**Background**

We are a specialist maker of gear units and sell through dealers to builders of small robots and positioning machines. They need a coaxial strain wave (harmonic) reducer for one joint. It must carry the arm by itself, because their joints have no room for another bearing. Dealers do no setting up, so it leaves us greased and adjusted.

**Goals**

- Ratio 50:1, with the output coaxial to the motor.
- Output torque: 11 N m rated, 23 N m repeated peak, 48 N m in a crash.
- Tilting moment on the output: 30 N m in work, 60 N m in a crash.
- Input speed up to 7,300 rpm, 3,500 rpm on average.
- Backlash at the output of 30 arc seconds at most.
- Life of 7,000 hours at rated torque and average speed.

**Constraints**

- Length 30 mm at most; mass 0.55 kg at most.
- The body fits a Ø62 H7 bore and is held by ten M3 through bolts on Ø56.
- The arm needs a Ø14 H7 pilot hole, 5 mm deep, and eight M5 threads, 8 mm deep, on Ø27. Its face must stand proud of the fixed body.
- The motor plate closes the rear and centres on a Ø49.5 h7 spigot, 2 mm high.
- Motor shafts are Ø8 with a 3 x 3 key, or have a flange with four M3 screws on Ø21. The input hub's face lies 1.7 mm behind the rear mounting face.
- No cable passes through the joint.
- Indoor factory air, 0 to 40 °C, with dust and oil mist, in any position. Grease must not escape at the output.
- About 5,000 units a year. This is a premium product: accuracy and life come before price.
- We have turning, milling, gear cutting, grinding, heat treatment, measuring and assembly in house. Regular suppliers provide castings, forgings, mouldings, sheet metal, springs, coatings, bearings and seals.

## Design

**What the joint asks**

At 50:1 the output turns at up to 146 rpm. With an assumed efficiency of 0.7, the motor must give 11 / 50 / 0.7 = 0.31 N m at rated load and 0.66 N m at peak. The flexing cup is bent twice per input turn: 2 x 3,500 x 60 x 7,000 = 2.9 billion times. It therefore has to stay below its fatigue limit.

**Fitting cup and bearing into 30 mm**

1. **A short cup.** A cup as long as its 41.7 mm bore would make the unit about 56 mm long. Mine is 12.5 mm long behind the output flange, and the whole unit is 26.5 mm. The price is a steeper cone when the cup is sprung, which the teeth must follow.

2. **One row of crossed rollers.** Two rows of 7 mm wide ball bearings would bring the length to 6.2 + 14 + 12.5 = 32.7 mm. One crossed row takes tilt both ways between depths 6.2 and 14 mm. All depths here count from the output face.

3. **Raceways ground into housing and flange.** The grooves leave 2.85 mm to the arm's M5 threads and 2.6 mm to the mounting holes. Separate bearing rings and their seats do not fit there. Both pieces are therefore 100Cr6. A solid steel cylinder of the unit's envelope would weigh 0.63 kg, so the 0.55 kg limit allows steel and iron rings.

**Carrying the arm**

4. **44 rollers, Ø3 x 2.9 mm, on Ø42.5.** Being shorter than their diameter, they clear the opposite flanks at their ends. At 60 N m of tilt the worst roller carries 60,000 / (0.71 x 21.25 x 11) = about 360 N on 1.8 mm of flank. The contact pressure is √(200 x 115,000 / (π x 1.5)) = 2,200 MPa, against a usual static limit of 4,000 MPa.

5. **A loading gap in the flange.** The rollers enter through a gap in the flange's rear flank, 4 mm wide at its narrowest. A dovetail plug closes it, tight on its back and on two 20° sides, with one M2 screw. The raceway is ground with the plug in place, so plug and flange stay a pair.

**Making two teeth of difference**

6. **100 teeth on the cup, 102 in the ring.** With the ring fixed, the output falls back two teeth per input turn, which gives 50:1. A stock 20° hob of module 0.4, shifted outwards, cuts the cup at this diameter. A double-arc profile would spread the load better but needs its own hob; I accept the simpler tooth.

7. **A wave of 0.32 mm.** The cup's tip radius is 21.69 mm and the ring's 21.70 mm, so the round cup just passes through the ring. Sprung, the teeth mesh 0.31 mm deep over the balls and clear by 0.33 mm on the short axis. The open end rises another 0.32 x 2.55 / 8.25 = 0.10 mm, so the hob is fed in by that amount towards the end.

8. **Graded cams against backlash.** A lift 0.005 mm short opens 2 x 0.005 x tan 28° / 21.7, or 50 arc seconds. No single cam size can hold 30. Cams come in five grades 0.005 mm apart, and each gear gets the lowest that leaves no backlash.

**A cup that bends and still pulls**

9. **34CrNiMo6 at 43 to 46 HRC, peened.** 42CrMo4 at 36 to 40 HRC has a fatigue limit of about 420 MPa, and 23 N m may bring the tooth roots to 430. Scaled by tensile strength, the harder steel should stand 420 x 1,360 / 1,140 = about 500 MPa. Its bar costs more, and it needs a carbide hob. The wall is 0.2 mm and the rim under the teeth 0.40 mm, falling to 0.30 mm at the open end. The diaphragm thins from 0.3 mm at the boss to 0.15 mm at Ø35. There, 23 N m gives a shear of 23,000 / (2π x 17.5² x 0.15) = 80 MPa.

10. **Eight M4 screws on Ø19.5.** At 5.6 kN each and a friction of 0.15 they hold 8 x 5,600 x 0.15 x 9.75 mm = 65 N m, above the 48 N m crash. A ground pilot centres the cup, so the screws only clamp.

**Turning the wave at 7,300 rpm**

11. **An oval cam in a thin ball bearing.** Two rollers beside the Ø8 shaft could be about Ø16 and would spin at 7,300 x 41.7 / 16 = 19,000 rpm on their pins, supporting the rim at only two places. A bought flexible bearing, 30.3 x 41.7 x 4.5 mm with 23 balls, supports it all round.

12. **A dished C45 cam.** The inner face of its 5 mm hub runs 1.5 mm from the cup's screw heads. A Ø34 collar keeps the bearing's cage in.

**Holding the rings true and the grease in**

13. **A ductile iron ring gear.** Its h5 nose sits in the housing's H5 recess. The joined rings can still lie 0.013 mm off each other's axis, so two rings of Ø62 h7 would not always enter a Ø62 H7 bore at its lower limit. The ring gear is therefore Ø61.8, 0.1 mm clear all round, and the housing ring alone centres the body. Five M2 screws hold the unit together until the customer's M3 bolts clamp both rings. At 2 kN each and a friction of 0.1 on oiled faces, those hold 10 x 2,000 x 0.1 x 28 mm = 56 N m.

14. **Two seals.** A 38 x 47 x 4 double-lip seal closes the output, where the lip speed is only 0.3 m/s. A 47 x 1 O-ring, squeezed 20%, closes the joint between the rings. Both are NBR. There are no cables or hoses.

**Making, at 5,000 a year**

- Housing ring: turned from tube, drilled and tapped soft, hardened at the raceway, ground, blackened.
- Output flange: turned from bar, drilled, tapped, gap milled, hardened, ground with its plug in, blackened.
- Loading plug: milled, hardened, fitted to its gap, ground in the flange.
- Ring gear: turned from continuously cast tube, drilled and broached. A relief larger than the tooth roots lets the broach run through. Spigots and faces are then ground true to the teeth.
- Cup: bored in heat-treated bar while the wall is thick, then thinned, hobbed and ground on a plug, and peened.
- Cam: turned, with bore and oval finished in one clamping, then tapped and broached.
- Bought: rollers, wave bearing, seal, O-ring, screws.

**Assembly and service**

1. Stand the flange in the housing and feed in the rollers, each crossed to the last.
2. Tap in the flange's own plug and lock its screw; check drag, then grease.
3. Press in the shaft seal from the front, to depth.
4. Seat the cup on degreased faces and tighten its screws crosswise to 4.5 N m.
5. Stretch the O-ring over the ring gear's lip, slide the ring over the round cup and fit five screws.
6. Press the wave bearing onto a cam of the right grade, and grease it and the teeth. Turn the assembly as it enters the cup, and check that the two meshing zones lie opposite each other.
7. Run in; test starting torque, backlash and leakage.

For service, the cam comes out to the rear and the ring gear after five screws. The shaft seal is reached with the arm off.

**Check against the brief**

- Ratio: met, 50:1.
- Length: met, 26.5 mm. Mass: met, 0.46 kg.
- Customer interfaces: met in size; the output face stands 0.5 mm proud. The body's entry into a Ø62 H7 bore at its lower limit is to be tested.
- Tilt of 30 and 60 N m: static strength met by calculation, at 2,200 MPa from the tilt alone. The output bearing's life at 30 N m is to be tested.
- Torque: the cup's screws hold 48 N m. The repeated 23 N m is not assured until the tooth roots are proven (below). The cup's thin wall and the teeth at 11, 23 and 48 N m are to be tested.
- 7,300 rpm: to be tested for heating.
- Backlash: to be tested on every unit.
- Life: to be tested.
- Sealing at the output, in dust and oil mist, in any position, 0 to 40 °C: to be tested.
- Price: not costed.

Weak spots, all of them still open:

- Tooth-root stress at 23 N m is estimated at 350 to 430 MPa, against a fatigue limit reckoned at about 500. Peaks must stay a small share of the duty, but even 1% of it is 29 million bends, and a broken cup drops the arm whatever the motor's brake does. The fatigue limit must be proven well above 430 MPa on peened cups, and this holds up release.
- The wave bearing's outer ring is held in the cup by friction alone and may creep. Before release, the life test must show that this doesn't wear the cup's bore; if it does, the ring needs a firmer hold.
- The motor shaft must take the cam's thrust. I have yet to work out its size, and buyers must then confirm that their motors carry it.
- A loaded joint can drive the gear backwards, so the motor needs a brake. Whether the buyers' motors have one is still to be asked.

design.py (build123d, millimetres) builds the pieces and their assembly, and ends with product, the parts list, where each made piece names the folder of its shop programs. Its other words: bodies: what moves as one, the first standing still; joins: how the copies of a body hold; joints: a tree, each at 0 in the pose drawn; flexible: thin and springy; couples: gears, screws, belts and cables; order: each copy with the way it comes from, and how far; show: about six seconds of the product at work; stands: false if it is held, hung or bolted down; mounted: what a wall, door or bench holds; bends: pressed aside as the other moves; part_of: the larger machine; yearly: how many are made in a year; spec: the ratings, loads, sizes and flows of such a product; tolerances: datums, sizes and fits that matter, by piece.

FILE: design.py
"""Short-cup strain wave reducer unit, size 17, 50:1, with a crossed roller output bearing.

The oval cam springs the wave bearing and the flexspline's rim into the circular spline at two opposite places.
The ring has two teeth more than the cup, so the cup and the output flange fall back two teeth at each turn of the cam.
The two pieces that flex as it runs, the cup and the wave bearing's outer ring, are drawn round, as they are made;
round, the cup just passes through the ring's teeth, and only the wave brings it into mesh.
The pieces are built about the gear's axis Z, and z is the depth behind the output face.
"""
from math import atan2, cos, degrees, hypot, pi, radians, sin, sqrt, tan

from build123d import *


# Body
BODY_D = 62.0  # h7
RING_BODY_D = 61.8  # the circular spline stays clear of the user's bore; the housing ring alone centres the body
FRONT_Z = 0.5  # front mounting face; the flange stands this far proud of it
JOINT_Z = 16.5  # where housing ring and circular spline meet
REAR_Z = 24.5  # rear mounting face
LENGTH = 26.5
EDGE = 0.3  # broken edges and lead-ins
MOUTH = 0.5  # lead-ins of the flange's bores and the seal's seat
UNDERCUT_W = 0.8  # at ground shoulders
BOLT_PCD, BOLTS, BOLT_HOLE_D, BOLT_SINK_D = 56.0, 10, 3.5, 4.3  # for the user's M3 through bolts
SPIGOT_D = 49.5  # h7 at the rear, for the motor plate; the same size centres the two rings
SPIGOT_PLAY, RECESS_UNDERCUT_D = 0.004, 49.9  # nose h5 in recess H5: the rings lie within 0.013 of one axis
DRILL_POINT = 140.0

# Metric threads: diameter, pitch and tap drill; for ISO 4762 screws also clearance hole, head and key
M2 = dict(d=2.0, pitch=0.4, core=1.6, clear=2.4, head=3.8, key=1.5)
M3 = dict(d=3.0, pitch=0.5, core=2.5)
M4 = dict(d=4.0, pitch=0.7, core=3.3, clear=4.5, head=7.0, key=3.0)
M5 = dict(d=5.0, pitch=0.8, core=4.2)
TAP_SINK, M2_CBORE_D = 0.4, 4.3  # a tapped mouth is sunk TAP_SINK wider than its thread

# Screws that join the two rings, midway between mounting holes
RING_SCREWS, RING_SCREW_L, RING_SCREW_Z = 5, 10.0, 21.5
RING_SCREW_ANGLE = 180 / BOLTS
RING_THREAD_DEPTH, RING_DRILL_DEPTH = 6.0, 7.5

# Crossed roller bearing, its grooves ground into housing ring and flange
RACE_D, RACE_Z = 42.5, 9.75
ROLLER_D, ROLLER_L, ROLLER_EDGE, ROLLERS = 3.0, 2.9, 0.2, 44  # picked from 1 micron grades, 2.990 to 3.010, to run without play
RACE_HALF = ROLLER_D / sqrt(2)  # from a roller's centre to the root of a 90 degree groove
RELIEF_W, RELIEF_DEPTH = 1.2, 2.4  # at each root; its depth counts from the pitch circle
HOUSING_BORE_D, FLANGE_LAND_D = 43.0, 42.0
BEARING_FRONT_Z, BEARING_REAR_Z = 6.2, 14.0

# Output flange
FLANGE_D, FLANGE_UNDERCUT_D = 38.0, 37.6  # the seal's track
PILOT_D, PILOT_DEPTH, PILOT_UNDERCUT_D = 14.0, 5.0, 14.4  # H7
DIMPLE_D = 4.0  # a drill's point in the pilot's floor
OUTPUT_PCD, OUTPUT_HOLES, OUTPUT_SINK_D = 27.0, 8, 5.6  # M5
OUTPUT_ANGLE = 180 / OUTPUT_HOLES  # staggered against the flexspline's screws
OUTPUT_THREAD_DEPTH, OUTPUT_DRILL_DEPTH = 8.0 + 1.5 * M5["pitch"], 10.5  # 8 of full thread
CENTRE_D, CENTRE_Z = 11.0, 10.0  # H6, ground with the raceway; it takes the flexspline's pilot
CENTRE_STEP_D, CENTRE_STEP_Z, CENTRE_DIMPLE_D = 10.0, 9.0, 2.0
# M4 screws at 4.5 N m, 5.6 kN each, hold the flexspline on degreased faces (friction 0.15) up to 65 N m
CUP_PCD, CUP_SCREWS, CUP_SCREW_L, CUP_THREAD_DEPTH, CUP_DRILL_DEPTH = 19.5, 8, 8.0, 8.0, 10.0

# Plug that shuts the rollers' loading gap, on +X. It is a dovetail, tight on its back and on two sides that close toward the raceway,
# so it can neither shift nor turn. It is tapped in and screwed down before the raceway is ground, and stays with its flange
PLUG_REACH, PLUG_TAPER, PLUG_PRESS = 3.25, 20.0, 0.005  # from the screw to each flat; the taper of each side; its grip, ground to suit the gap
GAP_CORNER, PLUG_CORNER, GAP_FILLET = 2.5, 2.75, 0.5  # the corners stay clear
PLUG_SCREW_X, PLUG_SCREW_L, PLUG_SCREW_Z, PLUG_HOLE_D = 17.0, 5.0, 11.3, 2.2
PLUG_THREAD_DEPTH, PLUG_DRILL_DEPTH = 4.5, 6.0

# Shaft seal TC 38 x 47 x 4 in an H8 seat (DIN 3760), with a shallow channel and ribbed pads in its face
SEAL_D, SEAL_W, SEAL_Z, SEAL_RIM_D = 47.0, 4.0, 1.0, 40.0
SEAL_CHANNEL_D, SEAL_CHANNEL_W, SEAL_CHANNEL_DEPTH = 43.2, 1.8, 0.15
SEAL_PADS, SEAL_PAD_L, SEAL_PAD_DEPTH, SEAL_GROOVES, SEAL_GROOVE_W, SEAL_GROOVE_PITCH = 8, 3.0, 0.35, 3, 0.35, 0.6
SEAL_UNDERCUT_D, SEAL_PRESS, SEAL_SKIN, SEAL_CASE_T, SEAL_CASE_D = 48.0, 0.2, 0.5, 0.4, 41.4
GARTER_D, GARTER_COIL, GARTER_Z = 40.4, 0.9, 3.9
# The sealing lip and the dust lip, as (height above the track, depth behind the seal's face)
SEAL_LIPS = [(1.2, 1.1), (0.9, 1.8), (1.2, 2.3), (1.2, 3.7), (0.5, 3.7), (-0.1, 3.0), (0.4, 1.8), (0.6, 1.0), (0.0, 0.5), (0.0, 0.2), (0.2, 0.1), (0.9, 0.6)]

# O-ring, squeezed 20% between the two rings; it is stretched over a lip of the circular spline, and goes in with it
ORING_D, ORING_CORD, ORING_GAP, LIP_D, LIP_W = 47.0, 1.0, 0.8, 47.2, 0.6

# Flexspline: 34CrNiMo6 at 43 to 46 HRC, fine-peened, reckoned to last under 500 MPa of reversed stress
CUP_BORE_D, CUP_WALL, CUP_CORNER_R = 41.7, 0.2, 0.8
BOSS_D, BOSS_T, BOSS_FILLET = 27.2, 1.7, 0.5
CUP_PILOT_L, CUP_PILOT_PLAY, CUP_HOLE_D = 2.5, 0.004, 9.0  # h6, ground with the teeth's tips; it centres the cup in the flange
# The diaphragm thins outward from the boss. The wave bends it by 220 MPa each way, and 23 N m add a steady 140
TAPER_T, TAPER_D, DIAPHRAGM_T = 0.3, 35.0, 0.15
CUP_FLOOR_Z = BEARING_REAR_Z + BOSS_T
CUP_TEETH_Z, CUP_RAMP, CUP_LEAD_IN = 21.0, 1.0, 0.1

# Cam
CAM_W, CAM_Z = 5.0, REAR_Z + 1.7  # the hub's width, and its outer face
CAM_D, CAM_PRESS = 30.3, 0.02
CAM_SHOULDER_D, CAM_UNDERCUT_D = 32.0, 28.8
COLLAR_D, COLLAR_Z, COLLAR_W = 34.0, 19.7, 1.2  # keeps the cage in
DISH_D = 28.4  # clears the heads of the flexspline's screws
SHAFT_D, KEY_W, KEY_OVER = 8.0, 3.0, 9.4  # H7 bore for the motor's shaft, JS9 keyway for a DIN 6885 key 3 x 3
CAM_PCD, CAM_HOLES = 21.0, 4  # M3

# Wave bearing, with the play that it has once it is pressed on
WAVE_W, WAVE_EDGE, WAVE_PLAY = 4.5, 0.3, 0.008  # its corners lead the oval into the round cup; a close sliding fit, until the wave springs both
BALL_D, BALLS, BALL_PCD, INNER_GROOVE, OUTER_GROOVE, BALL_PLAY = 4.0, 23, 36.2, 0.3, 0.3, 0.003
# The bearing is ordered with a flatter outer groove, so that the balls stay off the shoulders as its ring twists with the cup's cone
INNER_GROOVE_R, OUTER_GROOVE_R = 0.52 * BALL_D, 0.55 * BALL_D
INNER_SHIFT, OUTER_SHIFT = (r - BALL_D / 2 - BALL_PLAY for r in (INNER_GROOVE_R, OUTER_GROOVE_R))  # from a ball's centre to a groove's
WAVE_Z, BALL_Z = CAM_Z - WAVE_W, CAM_Z - WAVE_W / 2
CAGE_Z, CAGE_W, CAGE_T, CAGE_BACK_W, CAGE_BACK_T, CAGE_PLAY = 21.1, 3.9, 2.0, 0.5, 3.0, 0.05

# The wave
WAVE = 0.32  # how far the cup's rim rises over the balls on the long axis, and sinks on the short one
# Cams are cut and gauged in five grades of lift, 0.005 apart, about this one; each gear gets the lowest that leaves it no backlash.
CAM_LIFT = WAVE + 2 * BALL_PLAY + WAVE_PLAY / 2
# The sprung cup is a cone, whose open end rises further. From the balls outward the hob is fed in by as much.
END_RELIEF = round(WAVE * (LENGTH - BALL_Z) / (BALL_Z - CUP_FLOOR_Z), 2)

# Gear. The flanks meet along their whole length: outboard of the balls on the long axis, over them 5 to 25 degrees
# off it, and inboard 20 to 35 degrees off it. Under load the teeth over the balls carry most
CUP_TEETH, RING_TEETH = 100, 102
RATIO = CUP_TEETH / (CUP_TEETH - RING_TEETH)  # -50, with the housing held
MODULE, PRESSURE_ANGLE, SHIFT = 0.4, 20.0, 4.375
HOB_ADDENDUM, HOB_TIP_R = 1.25 * MODULE, 0.2 * MODULE  # its rounded tip leaves a long, hollow foot on each tooth
CUP_ROOT_R = MODULE * (CUP_TEETH / 2 + SHIFT) - HOB_ADDENDUM
RING_TIP_R, RING_ROOT_R, RING_ROOT_FILLET = 21.7, 22.2, 0.08
CUP_TIP_R = RING_TIP_R - 0.01  # sprung, the teeth stand 0.31 deep in mesh over the balls and 0.41 at the open end
RING_FLANK_ANGLE, RING_GAP = 28.0, 0.59  # the ring's straight flanks, and the gap's width where they begin
EASE, EASE_H = 0.1, 0.15  # over this height its tips curve away: they clear the cup's feet, and entering tips by 0.03 even at 48 N m
RING_TEETH_Z, RING_RELIEF_D = 20.0, 45.6
NOSE_Z = BEARING_REAR_Z + ORING_GAP  # the face that squeezes the O-ring

HOUSING_TURN, FLANGE_TURN, SEAL_TURN = -99.0, -84.8, -106.0
CAM_TURN = HOUSING_TURN + RATIO * (FLANGE_TURN - HOUSING_TURN)  # the long axis lies where teeth face gaps

ON_FLOOR = (Align.CENTER, Align.CENTER, Align.MIN)


def polar(r, angle):
    return (r * cos(radians(angle)), r * sin(radians(angle)))


def point_depth(d):
    """How far a drill's point reaches past its full diameter."""
    return d / 2 / tan(radians(DRILL_POINT / 2))


def oval(d):
    """Half axes of the wave at mean diameter d; the long one lies on X."""
    return d / 2 + CAM_LIFT, d / 2 - CAM_LIFT


def on_oval(d, angle):
    a, b = oval(d)
    return polar(a * b / hypot(b * cos(radians(angle)), a * sin(radians(angle))), angle)


def vee(land_r, side):
    """A raceway's (r, z) from front to rear, with its relief; side is 1 for the outer groove and -1 for the inner."""
    root, floor = RACE_D / 2 + side * RACE_HALF, RACE_D / 2 + side * RELIEF_DEPTH
    half = [(land_r, abs(root - land_r)), (root - side * RELIEF_W / 2, RELIEF_W / 2), (floor, RELIEF_W / 2)]
    return [(r, RACE_Z - h) for r, h in half] + [(r, RACE_Z + h) for r, h in reversed(half)]


def cup_flank(relief):
    """(radius, angle from the middle of the gap) up a flexspline flank, as the hob leaves it when fed in by relief."""
    alpha, rolling_r, root = radians(PRESSURE_ANGLE), MODULE * CUP_TEETH / 2, CUP_ROOT_R - relief
    flat = pi * MODULE / 4 - HOB_ADDENDUM * tan(alpha) - HOB_TIP_R * (1 - sin(alpha)) / cos(alpha)
    # Points of the hob's tooth, as (half width, height, slope of the normal): round its tip, then up its straight side
    hob = [(flat + HOB_TIP_R * cos(a), HOB_TIP_R * (1 - sin(a)), a) for a in map(radians, (90, 55, 40, 31, 25, PRESSURE_ANGLE))]
    hob += [(hob[-1][0] + rise * tan(alpha), hob[-1][1] + rise, alpha) for rise in (MODULE / 4, MODULE / 2, 3 * MODULE / 4)]
    flank = []
    for width, height, slope in hob:
        lead = (root + height - rolling_r) / tan(slope)
        flank.append((hypot(lead, root + height), degrees((width + lead) / rolling_r - atan2(lead, root + height))))
    return flank


def ring_flank(r):
    """(radius, angle from the middle of the gap) on a flank of the circular spline."""
    below = RING_TIP_R + EASE_H - r
    return r, degrees((RING_GAP / 2 + below * tan(radians(RING_FLANK_ANGLE)) + EASE * (max(below, 0) / EASE_H) ** 2) / r)


def cup_gap(relief, z):
    """One gap of the flexspline on +X, from its root to past the tips."""
    side = [polar(*point) for point in cup_flank(relief)]
    other = [(x, -y) for x, y in side]
    with BuildSketch(Plane.XY.offset(z)) as gap:
        with BuildLine():
            Spline(side)
            Spline(other)
            Line(side[0], other[0])
            Line(side[-1], other[-1])
        make_face()
    return gap.sketch


def ring_gap():
    """One gap of the circular spline on +X, from its root to a little past the tips."""
    side = [polar(*ring_flank(r)) for r in (RING_TIP_R - EASE_H / 10, RING_TIP_R + EASE_H / 2, RING_TIP_R + EASE_H, RING_ROOT_R)]
    other = [(x, -y) for x, y in side]
    with BuildSketch() as gap:
        with BuildLine():
            ThreePointArc(side[:3])
            Polyline(side[2], side[3], other[3], other[2])
            ThreePointArc(other[:3])
            Line(side[0], other[0])
        make_face()
        fillet(gap.vertices().sort_by(Axis.X)[-2:], RING_ROOT_FILLET)
    return gap.sketch


def section(*points):
    """A closed (r, z) outline, to be revolved about Z."""
    with BuildSketch(Plane.XZ) as outline:
        with BuildLine():
            Polyline(*points, close=True)
        make_face()
    return outline.sketch


def undercut(from_d, to_d, z):
    """The section of a groove that runs from z toward the rear."""
    return section((from_d / 2, z), (to_d / 2, z), (to_d / 2, z + UNDERCUT_W), (from_d / 2, z + UNDERCUT_W))


def rims(part, *places):
    """The round edges at these (r, z)."""
    return [edge for edge in part.edges().filter_by(GeomType.CIRCLE)
            if any(abs(edge.radius - r) + abs(edge.arc_center.Z - z) < 1e-4 for r, z in places)]


def tapped_hole(thread, depth, drilled, sink_d=None):
    """A blind tapped hole from z = 0 toward +Z: countersink, thread, tap drill and point."""
    r, core, sink = thread["d"] / 2, thread["core"] / 2, (sink_d or thread["d"] + TAP_SINK) / 2
    with BuildPart() as hole:
        revolve(section((0, 0), (sink, 0), (r, sink - r), (r, depth), (core, depth), (core, drilled), (0, drilled + point_depth(2 * core))), Axis.Z)
    return hole.part


def sunk_hole(d, sink_d, z0, z1):
    """A hole through two faces, chamfered at both mouths."""
    r, sink = d / 2, sink_d / 2
    with BuildPart() as hole:
        revolve(section((0, z0), (sink, z0), (r, z0 + sink - r), (r, z1 - sink + r), (sink, z1), (0, z1)), Axis.Z)
    return hole.part


def from_rear(z):
    """Turns a blind hole round, so that it enters at z and runs toward the output."""
    return Location((0, 0, z), (180, 0, 0))


def dovetail(reach):
    """The +Y corner of the dovetail's back, and the point outside the flange where its two sides would meet."""
    back, point = PLUG_SCREW_X - reach, PLUG_SCREW_X + reach / sin(radians(PLUG_TAPER))
    return (back, (point - back) * tan(radians(PLUG_TAPER))), (point, 0)


def loading_gap(reach, corner):
    """The outline of the gap or its plug."""
    (x, y), point = dovetail(reach)
    with BuildSketch(Plane.XY.offset(RACE_Z)) as outline:
        Polygon((x, -y), point, (x, y), align=None)
        fillet(outline.vertices().group_by(Axis.X)[0], corner)
    return outline.sketch


def make_housing_ring():
    """The housing, which is also the outer ring of the output bearing."""
    r, bore, seat, recess = BODY_D / 2, HOUSING_BORE_D / 2, SEAL_D / 2, SPIGOT_D / 2
    with BuildPart() as ring:
        revolve(section((r, FRONT_Z), (seat, FRONT_Z), (seat, BEARING_FRONT_Z), (bore, BEARING_FRONT_Z),
                        (bore, BEARING_REAR_Z), (recess, BEARING_REAR_Z), (recess, JOINT_Z), (r, JOINT_Z)), Axis.Z)
        chamfer(rims(ring, (r, FRONT_Z), (r, JOINT_Z), (recess, JOINT_Z), (bore, BEARING_FRONT_Z), (bore, BEARING_REAR_Z)), EDGE)
        chamfer(rims(ring, (seat, FRONT_Z)), MOUTH)
        revolve(section(*vee(bore, 1)), Axis.Z, mode=Mode.SUBTRACT)
        revolve(undercut(SEAL_D, SEAL_UNDERCUT_D, BEARING_FRONT_Z - UNDERCUT_W), Axis.Z, mode=Mode.SUBTRACT)
        revolve(undercut(SPIGOT_D, RECESS_UNDERCUT_D, BEARING_REAR_Z), Axis.Z, mode=Mode.SUBTRACT)
        with PolarLocations(BOLT_PCD / 2, BOLTS):
            add(sunk_hole(BOLT_HOLE_D, BOLT_SINK_D, FRONT_Z, JOINT_Z), mode=Mode.SUBTRACT)
        with PolarLocations(BOLT_PCD / 2, RING_SCREWS, RING_SCREW_ANGLE), Locations(from_rear(JOINT_Z)):
            add(tapped_hole(M2, RING_THREAD_DEPTH, RING_DRILL_DEPTH), mode=Mode.SUBTRACT)
    return ring.part


def make_output_flange():
    """The output, which is also the inner ring of its bearing."""
    r, land, pilot, centre = FLANGE_D / 2, FLANGE_LAND_D / 2, PILOT_D / 2, CENTRE_D / 2
    with BuildPart() as flange:
        revolve(section((0, PILOT_DEPTH + point_depth(DIMPLE_D)), (DIMPLE_D / 2, PILOT_DEPTH), (pilot, PILOT_DEPTH), (pilot, 0),
                        (r, 0), (r, BEARING_FRONT_Z), (land, BEARING_FRONT_Z), (land, BEARING_REAR_Z),
                        (centre, BEARING_REAR_Z), (centre, CENTRE_Z), (CENTRE_STEP_D / 2, CENTRE_Z), (CENTRE_STEP_D / 2, CENTRE_STEP_Z),
                        (CENTRE_DIMPLE_D / 2, CENTRE_STEP_Z), (0, CENTRE_STEP_Z - point_depth(CENTRE_DIMPLE_D))), Axis.Z)
        chamfer(rims(flange, (r, 0), (land, BEARING_FRONT_Z), (land, BEARING_REAR_Z)), EDGE)
        chamfer(rims(flange, (pilot, 0), (centre, BEARING_REAR_Z)), MOUTH)
        revolve(section(*vee(land, -1)), Axis.Z, mode=Mode.SUBTRACT)
        revolve(undercut(FLANGE_D, FLANGE_UNDERCUT_D, BEARING_FRONT_Z - UNDERCUT_W), Axis.Z, mode=Mode.SUBTRACT)
        revolve(undercut(PILOT_D, PILOT_UNDERCUT_D, PILOT_DEPTH - UNDERCUT_W), Axis.Z, mode=Mode.SUBTRACT)
        with BuildPart(mode=Mode.SUBTRACT) as gap:
            extrude(loading_gap(PLUG_REACH, GAP_CORNER), BEARING_REAR_Z - RACE_Z)
            fillet(gap.edges().group_by(Axis.Z)[0], GAP_FILLET)
        with PolarLocations(OUTPUT_PCD / 2, OUTPUT_HOLES, OUTPUT_ANGLE):
            add(tapped_hole(M5, OUTPUT_THREAD_DEPTH, OUTPUT_DRILL_DEPTH, OUTPUT_SINK_D), mode=Mode.SUBTRACT)
        with PolarLocations(CUP_PCD / 2, CUP_SCREWS), Locations(from_rear(BEARING_REAR_Z)):
            add(tapped_hole(M4, CUP_THREAD_DEPTH, CUP_DRILL_DEPTH), mode=Mode.SUBTRACT)
        with Locations((PLUG_SCREW_X, 0)), Locations(from_rear(RACE_Z)):
            add(tapped_hole(M2, PLUG_THREAD_DEPTH, PLUG_DRILL_DEPTH), mode=Mode.SUBTRACT)
    return flange.part


def make_loading_plug():
    """Carries the inner raceway's rear flank across the loading gap."""
    land = FLANGE_LAND_D / 2
    flank = vee(land, -1)[3:]
    with BuildPart() as plug:
        extrude(loading_gap(PLUG_REACH + PLUG_PRESS, PLUG_CORNER), BEARING_REAR_Z - RACE_Z)
        chamfer(plug.edges().group_by(Axis.Z)[0], GAP_FILLET)
        revolve(section((0, RACE_Z), (flank[0][0], RACE_Z), *flank, (land, BEARING_REAR_Z - EDGE), (land - EDGE, BEARING_REAR_Z), (0, BEARING_REAR_Z)),
                Axis.Z, mode=Mode.INTERSECT)
        with Locations((PLUG_SCREW_X, 0, BEARING_REAR_Z)):
            CounterBoreHole(PLUG_HOLE_D / 2, M2_CBORE_D / 2, BEARING_REAR_Z - PLUG_SCREW_Z)
    return plug.part


def make_circular_spline():
    """The rigid ring gear, with a spigot at each end."""
    r, spigot, nose, relief = RING_BODY_D / 2, SPIGOT_D / 2, (SPIGOT_D - SPIGOT_PLAY) / 2, RING_RELIEF_D / 2
    with BuildPart() as ring:
        revolve(section((relief, NOSE_Z - LIP_W), (LIP_D / 2, NOSE_Z - LIP_W), (LIP_D / 2, NOSE_Z), (nose, NOSE_Z), (nose, JOINT_Z), (r, JOINT_Z),
                        (r, REAR_Z), (spigot, REAR_Z), (spigot, LENGTH), (RING_TIP_R, LENGTH), (RING_TIP_R, RING_TEETH_Z), (relief, RING_TEETH_Z)), Axis.Z)
        chamfer(rims(ring, (nose, NOSE_Z), (r, JOINT_Z), (r, REAR_Z), (spigot, LENGTH), (RING_TIP_R, RING_TEETH_Z)), EDGE)
        with PolarLocations(BOLT_PCD / 2, BOLTS):
            add(sunk_hole(BOLT_HOLE_D, BOLT_SINK_D, JOINT_Z, REAR_Z), mode=Mode.SUBTRACT)
        with Locations((0, 0, REAR_Z)), PolarLocations(BOLT_PCD / 2, RING_SCREWS, RING_SCREW_ANGLE):
            CounterBoreHole(M2["clear"] / 2, M2_CBORE_D / 2, REAR_Z - RING_SCREW_Z)
        with BuildSketch(Plane.XY.offset(RING_TEETH_Z)):
            with PolarLocations(0, RING_TEETH, 180 / RING_TEETH):
                add(ring_gap())
        extrude(amount=LENGTH - RING_TEETH_Z, mode=Mode.SUBTRACT)
    return ring.part


def make_flexspline():
    """The short cup: pilot, bolting boss, diaphragm, thin wall and toothed rim."""
    bore, skin, boss, hole = CUP_BORE_D / 2, CUP_BORE_D / 2 + CUP_WALL, BOSS_D / 2, CUP_HOLE_D / 2
    pilot, pilot_z = (CENTRE_D - CUP_PILOT_PLAY) / 2, BEARING_REAR_Z - CUP_PILOT_L
    foot, back, ramp_z = CUP_FLOOR_Z - TAPER_T, CUP_FLOOR_Z - DIAPHRAGM_T, CUP_TEETH_Z - CUP_RAMP
    with BuildPart() as gap:
        loft([cup_gap(0, ramp_z), cup_gap(0, BALL_Z), cup_gap(END_RELIEF, LENGTH)], ruled=True)
    with BuildPart() as cup:
        revolve(section((hole, pilot_z), (pilot, pilot_z), (pilot, BEARING_REAR_Z), (boss, BEARING_REAR_Z), (boss, foot), (TAPER_D / 2, back),
                        (skin, back), (skin, ramp_z), (CUP_TIP_R, CUP_TEETH_Z), (CUP_TIP_R, LENGTH),
                        (bore, LENGTH), (bore, CUP_FLOOR_Z), (hole, CUP_FLOOR_Z)), Axis.Z)
        fillet(rims(cup, (bore, CUP_FLOOR_Z)), CUP_CORNER_R)
        fillet(rims(cup, (skin, back)), CUP_CORNER_R + CUP_WALL)
        fillet(rims(cup, (boss, foot)), BOSS_FILLET)
        chamfer(rims(cup, (bore, LENGTH)), CUP_LEAD_IN)
        chamfer(rims(cup, (hole, CUP_FLOOR_Z), (pilot, pilot_z)), EDGE)
        with Locations((0, 0, CUP_FLOOR_Z)), PolarLocations(CUP_PCD / 2, CUP_SCREWS):
            Hole(M4["clear"] / 2)
        with PolarLocations(0, CUP_TEETH):
            add(gap.part, mode=Mode.SUBTRACT)
    return cup.part


def make_cam():
    """The wave generator's oval plug, keyed or screwed to the motor's shaft."""
    hub_z, collar, shoulder, neck, dish = CAM_Z - CAM_W, COLLAR_D / 2, CAM_SHOULDER_D / 2, CAM_UNDERCUT_D / 2, DISH_D / 2
    with BuildPart() as cam:
        with BuildSketch(Plane.XY.offset(WAVE_Z + UNDERCUT_W)):
            Ellipse(*oval(CAM_D + CAM_PRESS))
        extrude(amount=WAVE_W - UNDERCUT_W)
        chamfer(cam.edges().sort_by(Axis.Z)[-1], EDGE)
        revolve(section((0, hub_z), (dish - (hub_z - COLLAR_Z), hub_z), (dish, COLLAR_Z), (collar, COLLAR_Z), (collar, COLLAR_Z + COLLAR_W),
                        (shoulder, COLLAR_Z + COLLAR_W), (shoulder, WAVE_Z), (neck, WAVE_Z), (neck, BALL_Z), (0, BALL_Z)), Axis.Z)
        chamfer(rims(cam, (collar, COLLAR_Z)), EDGE)
        add(sunk_hole(SHAFT_D, SHAFT_D + 2 * EDGE, hub_z, CAM_Z), mode=Mode.SUBTRACT)
        with Locations((0, 0, CAM_Z)), PolarLocations(CAM_PCD / 2, CAM_HOLES):
            CounterSinkHole(M3["d"] / 2, (M3["d"] + TAP_SINK) / 2, counter_sink_angle=90)
        with BuildSketch(Plane.XY.offset(hub_z)):
            Rectangle(KEY_OVER - SHAFT_D / 2, KEY_W, align=(Align.MIN, Align.CENTER))
        extrude(amount=CAM_W, mode=Mode.SUBTRACT)
    return cam.part


def make_wave_bearing_inner_ring():
    """Oval for good, once it is pressed on the cam."""
    with BuildPart() as ring:
        with BuildSketch(Plane.XY.offset(WAVE_Z)):
            Ellipse(*oval(BALL_PCD - BALL_D + 2 * INNER_GROOVE))
            Ellipse(*oval(CAM_D), mode=Mode.SUBTRACT)
        extrude(amount=WAVE_W)
        with BuildLine(Plane.XY.offset(BALL_Z)) as track:
            EllipticalCenterArc((0, 0), *oval(BALL_PCD), start_angle=0, arc_size=360)
        with BuildSketch(Plane.XZ):
            with Locations((oval(BALL_PCD)[0] + INNER_SHIFT, BALL_Z)):
                Circle(INNER_GROOVE_R)
        sweep(path=track.line, is_frenet=True, mode=Mode.SUBTRACT)
    return ring.part


def make_wave_bearing_outer_ring():
    """It stays with the cup. The balls press both out by WAVE on the cam's long axis, which strains the ring by 0.13%."""
    with BuildPart() as ring:
        with BuildSketch(Plane.XY.offset(WAVE_Z)):
            Circle((CUP_BORE_D - WAVE_PLAY) / 2)
            Circle((BALL_PCD + BALL_D) / 2 - OUTER_GROOVE, mode=Mode.SUBTRACT)
        extrude(amount=WAVE_W)
        chamfer(ring.edges().filter_by(GeomType.CIRCLE), WAVE_EDGE)
        with Locations((0, 0, BALL_Z)):
            Torus(BALL_PCD / 2 - OUTER_SHIFT, OUTER_GROOVE_R, mode=Mode.SUBTRACT)
    return ring.part


def make_wave_bearing_ball():
    with BuildPart() as ball:
        Sphere(BALL_D / 2)
    return ball.part


def make_wave_bearing_cage():
    """A crown cage, closed toward the cam's collar; its radial pockets let the balls follow the oval."""
    with BuildPart() as cage:
        for thick, wide in ((CAGE_T, CAGE_W), (CAGE_BACK_T, CAGE_BACK_W)):
            with BuildSketch(Plane.XY.offset(CAGE_Z)):
                Circle((BALL_PCD + thick) / 2)
                Circle((BALL_PCD - thick) / 2, mode=Mode.SUBTRACT)
            extrude(amount=wide)
        with Locations((0, 0, BALL_Z)), PolarLocations(BALL_PCD / 2, BALLS):
            Cylinder(BALL_D / 2 + CAGE_PLAY, 2 * CAGE_T, rotation=(0, 90, 0), mode=Mode.SUBTRACT)
    return cage.part


def make_roller():
    with BuildPart() as roller:
        Cylinder(ROLLER_D / 2, ROLLER_L)
        chamfer(roller.edges().filter_by(GeomType.CIRCLE), ROLLER_EDGE)
    return roller.part


def case_section():
    """The L of the seal's steel case, under the rubber skin."""
    r, z, end = SEAL_D / 2 - SEAL_SKIN, SEAL_Z + SEAL_SKIN, SEAL_Z + SEAL_W
    return [(r, end), (r, z), (SEAL_CASE_D / 2, z), (SEAL_CASE_D / 2, z + SEAL_CASE_T), (r - SEAL_CASE_T, z + SEAL_CASE_T), (r - SEAL_CASE_T, end)]


def make_shaft_seal():
    r, end = (SEAL_D + SEAL_PRESS) / 2, SEAL_Z + SEAL_W
    lips = [(FLANGE_D / 2 + height, SEAL_Z + depth) for height, depth in SEAL_LIPS]
    with BuildPart() as seal:
        revolve(section((SEAL_RIM_D / 2, SEAL_Z), (r, SEAL_Z), (r, end), *case_section()[:4], *lips), Axis.Z)
        chamfer(rims(seal, (r, SEAL_Z), (r, end)), EDGE)
        with Locations((0, 0, GARTER_Z)):
            Torus(GARTER_D / 2, GARTER_COIL / 2, mode=Mode.SUBTRACT)
        with BuildSketch(Plane.XY.offset(SEAL_Z)):
            Circle((SEAL_CHANNEL_D + SEAL_CHANNEL_W) / 2)
            Circle((SEAL_CHANNEL_D - SEAL_CHANNEL_W) / 2, mode=Mode.SUBTRACT)
        extrude(amount=SEAL_CHANNEL_DEPTH, mode=Mode.SUBTRACT)
        with BuildSketch(Plane.XY.offset(SEAL_Z)):
            with PolarLocations(SEAL_CHANNEL_D / 2, SEAL_PADS), GridLocations(SEAL_GROOVE_PITCH, 0, SEAL_GROOVES, 1):
                Rectangle(SEAL_GROOVE_W, SEAL_PAD_L)
        extrude(amount=SEAL_PAD_DEPTH, mode=Mode.SUBTRACT)
    return seal.part


def make_shaft_seal_case():
    with BuildPart() as case:
        revolve(section(*case_section()), Axis.Z)
    return case.part


def make_shaft_seal_garter():
    with BuildPart() as garter:
        with Locations((0, 0, GARTER_Z)):
            Torus(GARTER_D / 2, GARTER_COIL / 2)
    return garter.part


def make_o_ring():
    with BuildPart() as ring:
        Torus((ORING_D + ORING_CORD) / 2, ORING_CORD / 2)
    return ring.part


def cap_screw(thread, length):
    """ISO 4762, class 12.9; the head bears on z = 0."""
    d = thread["d"]
    with BuildPart() as screw:
        Cylinder(thread["head"] / 2, d, align=ON_FLOOR)
        Cylinder(d / 2, length, rotation=(180, 0, 0), align=ON_FLOOR)
        chamfer(rims(screw, (thread["head"] / 2, d), (d / 2, -length)), d / 10)
        with BuildSketch(Plane.XY.offset(d)):
            RegularPolygon(thread["key"] / 2, 6, major_radius=False)
        extrude(amount=-0.55 * d, mode=Mode.SUBTRACT)
    return screw.part


def make_ring_screw():
    return cap_screw(M2, RING_SCREW_L)


def make_plug_screw():
    return cap_screw(M2, PLUG_SCREW_L)


def make_flexspline_screw():
    return cap_screw(M4, CUP_SCREW_L)


AXIS = Location((0, 0, BODY_D / 2), (-90, 0, 0))
HOUSING, FLANGE, SEAL, CAM = (AXIS * Rot(0, 0, turn) for turn in (HOUSING_TURN, FLANGE_TURN, SEAL_TURN, CAM_TURN))
ROLLER_ANGLES = [360 * k / ROLLERS for k in range(ROLLERS)]

if __name__ == "__main__":
    roller, ball, ring_screw, cup_screw = make_roller(), make_wave_bearing_ball(), make_ring_screw(), make_flexspline_screw()
    assembly = Compound(children=[
        HOUSING * make_housing_ring(),  # Housing ring-1
        HOUSING * make_circular_spline(),  # Circular spline-1
        *[HOUSING * at * Pos(0, 0, RING_SCREW_Z) * ring_screw for at in PolarLocations(BOLT_PCD / 2, RING_SCREWS, RING_SCREW_ANGLE)],  # Ring screw, thread lock
        HOUSING * Pos(0, 0, BEARING_REAR_Z + ORING_GAP / 2) * make_o_ring(),  # O-ring-1
        SEAL * make_shaft_seal(),  # Shaft seal-1
        SEAL * make_shaft_seal_case(),  # Shaft seal case-1
        SEAL * make_shaft_seal_garter(),  # Shaft seal garter-1
        FLANGE * make_output_flange(),  # Output flange-1
        *[FLANGE * Rot(0, 0, angle) * Pos(RACE_D / 2, 0, RACE_Z) * Rot(0, 45 * (-1) ** k, 0) * roller for k, angle in enumerate(ROLLER_ANGLES)],  # Roller
        FLANGE * make_loading_plug(),  # Loading plug-1
        FLANGE * Pos(PLUG_SCREW_X, 0, PLUG_SCREW_Z) * make_plug_screw(),  # Plug screw, thread lock-1
        FLANGE * make_flexspline(),  # Flexspline-1
        *[FLANGE * at * Pos(0, 0, CUP_FLOOR_Z) * cup_screw for at in PolarLocations(CUP_PCD / 2, CUP_SCREWS)],  # Flexspline screw, thread lock
        CAM * make_cam(),  # Cam-1
        CAM * make_wave_bearing_inner_ring(),  # Wave bearing inner ring-1
        *[CAM * Pos(*on_oval(BALL_PCD, 360 * k / BALLS), BALL_Z) * ball for k in range(BALLS)],  # Wave bearing ball
        CAM * make_wave_bearing_cage(),  # Wave bearing cage-1
        FLANGE * make_wave_bearing_outer_ring(),  # Wave bearing outer ring-1
    ])


def copies(name, count):
    return [f"{name}-{k + 1}" for k in range(count)]


def on_axis(z):
    return [0, z, BODY_D / 2]


def skin_at(d, z):
    """A point of a piece at diameter d, away from its keyway or gap."""
    return [-d / 2, 0, z]


def land_at(z):
    """A point on a ring's face, clear of its holes."""
    return [*polar(BOLT_PCD / 2, -RING_SCREW_ANGLE), z]


def raceway(side, flanks=(-1, 1), turn=180):
    """Diameter and run-out of a raceway's flanks, on the circles where the rollers bear; side is 1 for the outer groove and -1 for the inner."""
    half = RACE_HALF / 2
    return [{"at": [*polar(RACE_D / 2 + side * half, turn), RACE_Z + way * half], "size": [-0.01, 0.01], "position": 0.006, "ra": 0.2} for way in flanks]


def flats(reach, band):
    """What the back and the sides of the loading gap, or of its plug, are held to."""
    places = (polar(reach, angle) for angle in (180, 90 - PLUG_TAPER, PLUG_TAPER - 90))
    return [{"at": [PLUG_SCREW_X + x, y, BEARING_REAR_Z - 1], "place": band} for x, y in places]


def from_behind(put, travel):
    return {"put": put, "from": REARWARD, "travel": travel}


def load_roller(k):
    """A roller drops into the gap, slides down the groove's slope, and is pushed round to its place."""
    slope = ((FLANGE * Pos(-RACE_HALF, 0, RACE_HALF)).position - FLANGE.position)
    step = {"put": [f"Roller-{k + 1}"], "path": [list(slope), [0, 40, 0]]}
    if k:
        step["turn"] = {"at": on_axis(RACE_Z), "axis": REARWARD, "angle": -ROLLER_ANGLES[k]}
    return step


REARWARD, FORWARD = [0, 1, 0], [0, -1, 0]
RATED_NM, PEAK_NM, TILT_NM = 11, 23, 30  # at the output; in a crash it may see 48 N m of torque and 60 N m of tilt
TOP_RPM = 7300  # at the input
EFFICIENCY, TILT_ARM = 0.7, 50.0
BEARING_STEEL = "bearing steel 100Cr6"
WAVE_BEARING, SHAFT_SEAL = "flexible ball bearing 30.3 x 41.7 x 4.5", "radial shaft seal TC 38x47x4 NBR"
BALL_COPIES = copies("Wave bearing ball", BALLS)
RING_SCREW_COPIES, CUP_SCREW_COPIES = copies("Ring screw, thread lock", RING_SCREWS), copies("Flexspline screw, thread lock", CUP_SCREWS)
SEAL_PARTS = ["Shaft seal-1", "Shaft seal case-1", "Shaft seal garter-1"]
WAVE_PARTS = ["Wave bearing inner ring-1", *BALL_COPIES, "Wave bearing cage-1"]

product = {
    "name": "Strain wave reducer unit, size 17, 50:1",
    "yearly": 5000,
    "part_of": "robot joint",
    "stands": False,
    "mounted": ["Housing ring-1", "Circular spline-1"],
    "pieces": {  # the few grams of grease in teeth and bearings are left out
        "Housing ring": {"folder": "housing_ring", "material": BEARING_STEEL, "finish": "blackened steel"},
        "Output flange": {"folder": "output_flange", "material": BEARING_STEEL, "finish": "blackened steel"},
        "Loading plug": {"folder": "loading_plug", "material": BEARING_STEEL, "finish": "blackened steel"},
        "Circular spline": {"folder": "circular_spline", "material": "ductile iron", "finish": "bright steel"},  # bare turned iron, oiled
        "Flexspline": {"folder": "flexspline", "material": "alloy steel 34CrNiMo6", "finish": "steel", "flexible": True},
        "Cam": {"folder": "cam", "material": "steel C45", "finish": "steel"},
        "Roller": {"bought": "cylindrical bearing roller 3 x 2.9, hardened and lapped", "material": BEARING_STEEL, "finish": "steel"},
        "Wave bearing inner ring": {"bought": WAVE_BEARING, "material": BEARING_STEEL, "finish": "steel"},
        "Wave bearing outer ring": {"bought": WAVE_BEARING, "material": BEARING_STEEL, "finish": "steel", "flexible": True},
        "Wave bearing ball": {"bought": WAVE_BEARING, "material": BEARING_STEEL, "finish": "steel"},
        "Wave bearing cage": {"bought": WAVE_BEARING, "material": "PA6-GF30", "finish": "#c9b98a plastic"},
        "Shaft seal": {"bought": SHAFT_SEAL, "material": "rubber NBR", "finish": "black rubber"},
        "Shaft seal case": {"bought": SHAFT_SEAL, "material": "steel DC01", "finish": "steel"},
        "Shaft seal garter": {"bought": SHAFT_SEAL, "material": "spring steel", "finish": "steel"},
        "O-ring": {"bought": "ORING 47x1", "material": "rubber NBR"},
        "Ring screw, thread lock": {"bought": "ISO4762 M2x10"},
        "Plug screw, thread lock": {"bought": "ISO4762 M2x5"},
        "Flexspline screw, thread lock": {"bought": "ISO4762 M4x8"},
    },
    "bodies": {
        "housing": ["Housing ring-1", "Circular spline-1", "O-ring-1", *SEAL_PARTS, *RING_SCREW_COPIES],
        # Friction alone keeps the wave bearing's outer ring with the cup, and it may creep round in it
        "output": ["Output flange-1", "Loading plug-1", "Plug screw, thread lock-1", *copies("Roller", ROLLERS),
                   "Flexspline-1", *CUP_SCREW_COPIES, "Wave bearing outer ring-1"],
        "wave generator": ["Cam-1", *WAVE_PARTS],
    },
    "joins": [
        ["Shaft seal-1", "Housing ring-1", "press"],  # to its depth, with a stepped mandrel
        ["Wave bearing inner ring-1", "Cam-1", "press"],
        ["Loading plug-1", "Output flange-1", "press"],
    ],
    "joints": [  # both turn without end
        # As sold, only the sprung cup holds the wave generator; in use the motor's shaft carries it and takes its thrust
        {"name": "input", "type": "hinge", "on": "housing", "moves": "wave generator", "at": on_axis(BALL_Z), "axis": REARWARD},
        {"name": "output", "type": "hinge", "on": "housing", "moves": "output", "at": on_axis(RACE_Z), "axis": REARWARD},
    ],
    # The cam has no teeth: through the wave bearing it presses the cup's teeth into the fixed circular spline's
    "couples": [{"follows": "output", "drive": "input", "ratio": 1 / RATIO, "between": ["Flexspline-1", "Cam-1"]}],
    # The balls bend the outer ring, and the cup with it
    "bends": [["Wave bearing outer ring-1", ball] for ball in BALL_COPIES],
    "order": [
        {"put": ["Housing ring-1"]},
        from_behind(["Output flange-1"], 30),
        *[load_roller(k) for k in reversed(range(ROLLERS))],
        from_behind(["Loading plug-1"], 45),
        from_behind(["Plug screw, thread lock-1"], 55),
        {"put": SEAL_PARTS, "from": FORWARD, "travel": 20},
        from_behind(["Flexspline-1"], 65),
        from_behind(CUP_SCREW_COPIES, 90),
        {"group": "ring gear", "steps": [{"put": ["Circular spline-1"]}, {"put": ["O-ring-1"], "from": FORWARD, "travel": 10}]},
        from_behind(["@ring gear"], 110),
        from_behind(RING_SCREW_COPIES, 130),
        {"group": "wave generator", "steps": [{"put": ["Cam-1"]}, from_behind([*WAVE_PARTS, "Wave bearing outer ring-1"], 20)]},
        from_behind(["@wave generator"], 135),  # it is turned as it goes in, and springs the cup oval
    ],
    "show": [{"move": {"input": 720}, "seconds": 2, "steady": True}, {"move": {"input": -180 * RATIO}, "seconds": 4, "steady": True}],
    # One chain holds the mesh true: raceways, recess and nose, the ring's teeth and the motor's spigot; the flange's bore,
    # the cup's pilot, bore and teeth; the cam's bore and oval. Both splines are ISO 1328 grade 5: their flanks run true to
    # the tips within 0.008, and their size over pins is held to 0.005 either way, the cup's over the balls and at the open end.
    "tolerances": {
        "Housing ring": {
            "general": "ISO 2768-fH", "datums": [land_at(JOINT_Z), skin_at(SPIGOT_D, JOINT_Z - 1)],
            "features": [{"at": skin_at(SPIGOT_D, JOINT_Z - 1), "size": "H5"}, *raceway(1),
                         {"at": skin_at(BODY_D, RACE_Z), "size": "h7", "position": 0.02}, {"at": skin_at(SEAL_D, SEAL_Z + 2), "size": "H8"},
                         {"at": land_at(FRONT_Z), "place": 0.02}, {"at": skin_at(ORING_D, BEARING_REAR_Z), "place": 0.02}]},
        "Circular spline": {
            "general": "ISO 2768-fH", "datums": [land_at(JOINT_Z), skin_at(SPIGOT_D - SPIGOT_PLAY, JOINT_Z - 1)],
            "features": [{"at": skin_at(SPIGOT_D - SPIGOT_PLAY, JOINT_Z - 1), "size": "h5"},
                         {"at": skin_at(2 * RING_TIP_R, BALL_Z), "size": "H7", "position": 0.01},
                         {"at": skin_at(RING_BODY_D, RING_TEETH_Z), "size": [-0.1, 0]}, {"at": skin_at(SPIGOT_D, REAR_Z + 1), "size": "h7", "position": 0.01},
                         {"at": land_at(REAR_Z), "place": 0.02}, {"at": skin_at(ORING_D + ORING_CORD, NOSE_Z), "place": 0.02}]},
        "Output flange": {
            "general": "ISO 2768-fH", "datums": [skin_at(BOSS_D - 1, BEARING_REAR_Z), skin_at(CENTRE_D, CENTRE_Z + 2)],
            "features": [{"at": skin_at(CENTRE_D, CENTRE_Z + 2), "size": "H6"}, *raceway(-1), *flats(PLUG_REACH, 0.015),
                         {"at": skin_at(PILOT_D, PILOT_DEPTH / 2), "size": "H7", "position": 0.01},
                         {"at": skin_at(FLANGE_D, SEAL_Z + 2), "size": "h7", "position": 0.02, "ra": 0.4}, {"at": skin_at(OUTPUT_PCD, 0), "place": 0.02}]},
        "Loading plug": {  # its sides count from its own gap as measured, and its flank is one surface with the flange's
            "general": "ISO 2768-fH", "datums": [[PLUG_SCREW_X - PLUG_HOLE_D, 0, RACE_Z], [PLUG_SCREW_X - PLUG_REACH - PLUG_PRESS, 0, BEARING_REAR_Z - 1]],
            "features": [*flats(PLUG_REACH + PLUG_PRESS, 0.003)[1:], *raceway(-1, flanks=(1,), turn=0)]},
        "Flexspline": {
            "general": "ISO 2768-fH", "datums": [skin_at(BOSS_D - 1, BEARING_REAR_Z), skin_at(CUP_BORE_D, BALL_Z)],
            "features": [{"at": skin_at(CUP_BORE_D, BALL_Z), "size": "H6"},
                         {"at": skin_at(CENTRE_D - CUP_PILOT_PLAY, BEARING_REAR_Z - 1), "size": "h6", "position": 0.01},
                         {"at": [*polar(CUP_TIP_R, 180 / CUP_TEETH), BALL_Z], "size": "h7", "position": 0.01},
                         {"at": skin_at(CUP_BORE_D + 2 * CUP_WALL, CUP_TEETH_Z - 3), "size": "js7", "ra": 0.4},
                         *[{"at": skin_at(TAPER_D + 3, z), "place": 0.012, "ra": 0.4} for z in (CUP_FLOOR_Z, CUP_FLOOR_Z - DIAPHRAGM_T)]]},
        "Cam": {
            "general": "ISO 2768-fH", "datums": [skin_at(CAM_PCD - 6, CAM_Z), skin_at(SHAFT_D, BALL_Z)],
            "features": [{"at": skin_at(SHAFT_D, BALL_Z), "size": "H7"},
                         *[{"at": [*on_oval(CAM_D + CAM_PRESS, angle), BALL_Z], "size": [-0.008, 0.008], "position": 0.01, "ra": 0.8} for angle in (0, 90)]]},
    },
    "spec": {
        "size": [BODY_D, LENGTH, BODY_D],
        "grams": 460,
        "rpm": TOP_RPM,
        "mates": [["Housing ring-1", f"PCD {BOLT_PCD:g}"], ["Output flange-1", f"PCD {OUTPUT_PCD:g}"], ["Output flange-1", "M5"], ["Cam-1", f"PCD {CAM_PCD:g}"]],
        # The unit has no motor; "rated" is what the host's must give for the rated output
        "work": [{"drive": "input", "by": "motor", "out": "output", "travel": 360 / -RATIO, "newtons": 1000 * RATED_NM, "rated": 1000 * RATED_NM / -RATIO / EFFICIENCY}],
        "loads": [
            {"joint": "output", "newton_metres": PEAK_NM},
            {"on": "Output flange-1", "newtons": 1000 * TILT_NM / TILT_ARM, "way": [0, 0, -1], "at": on_axis(RACE_Z - TILT_ARM)},
        ],
    },
}
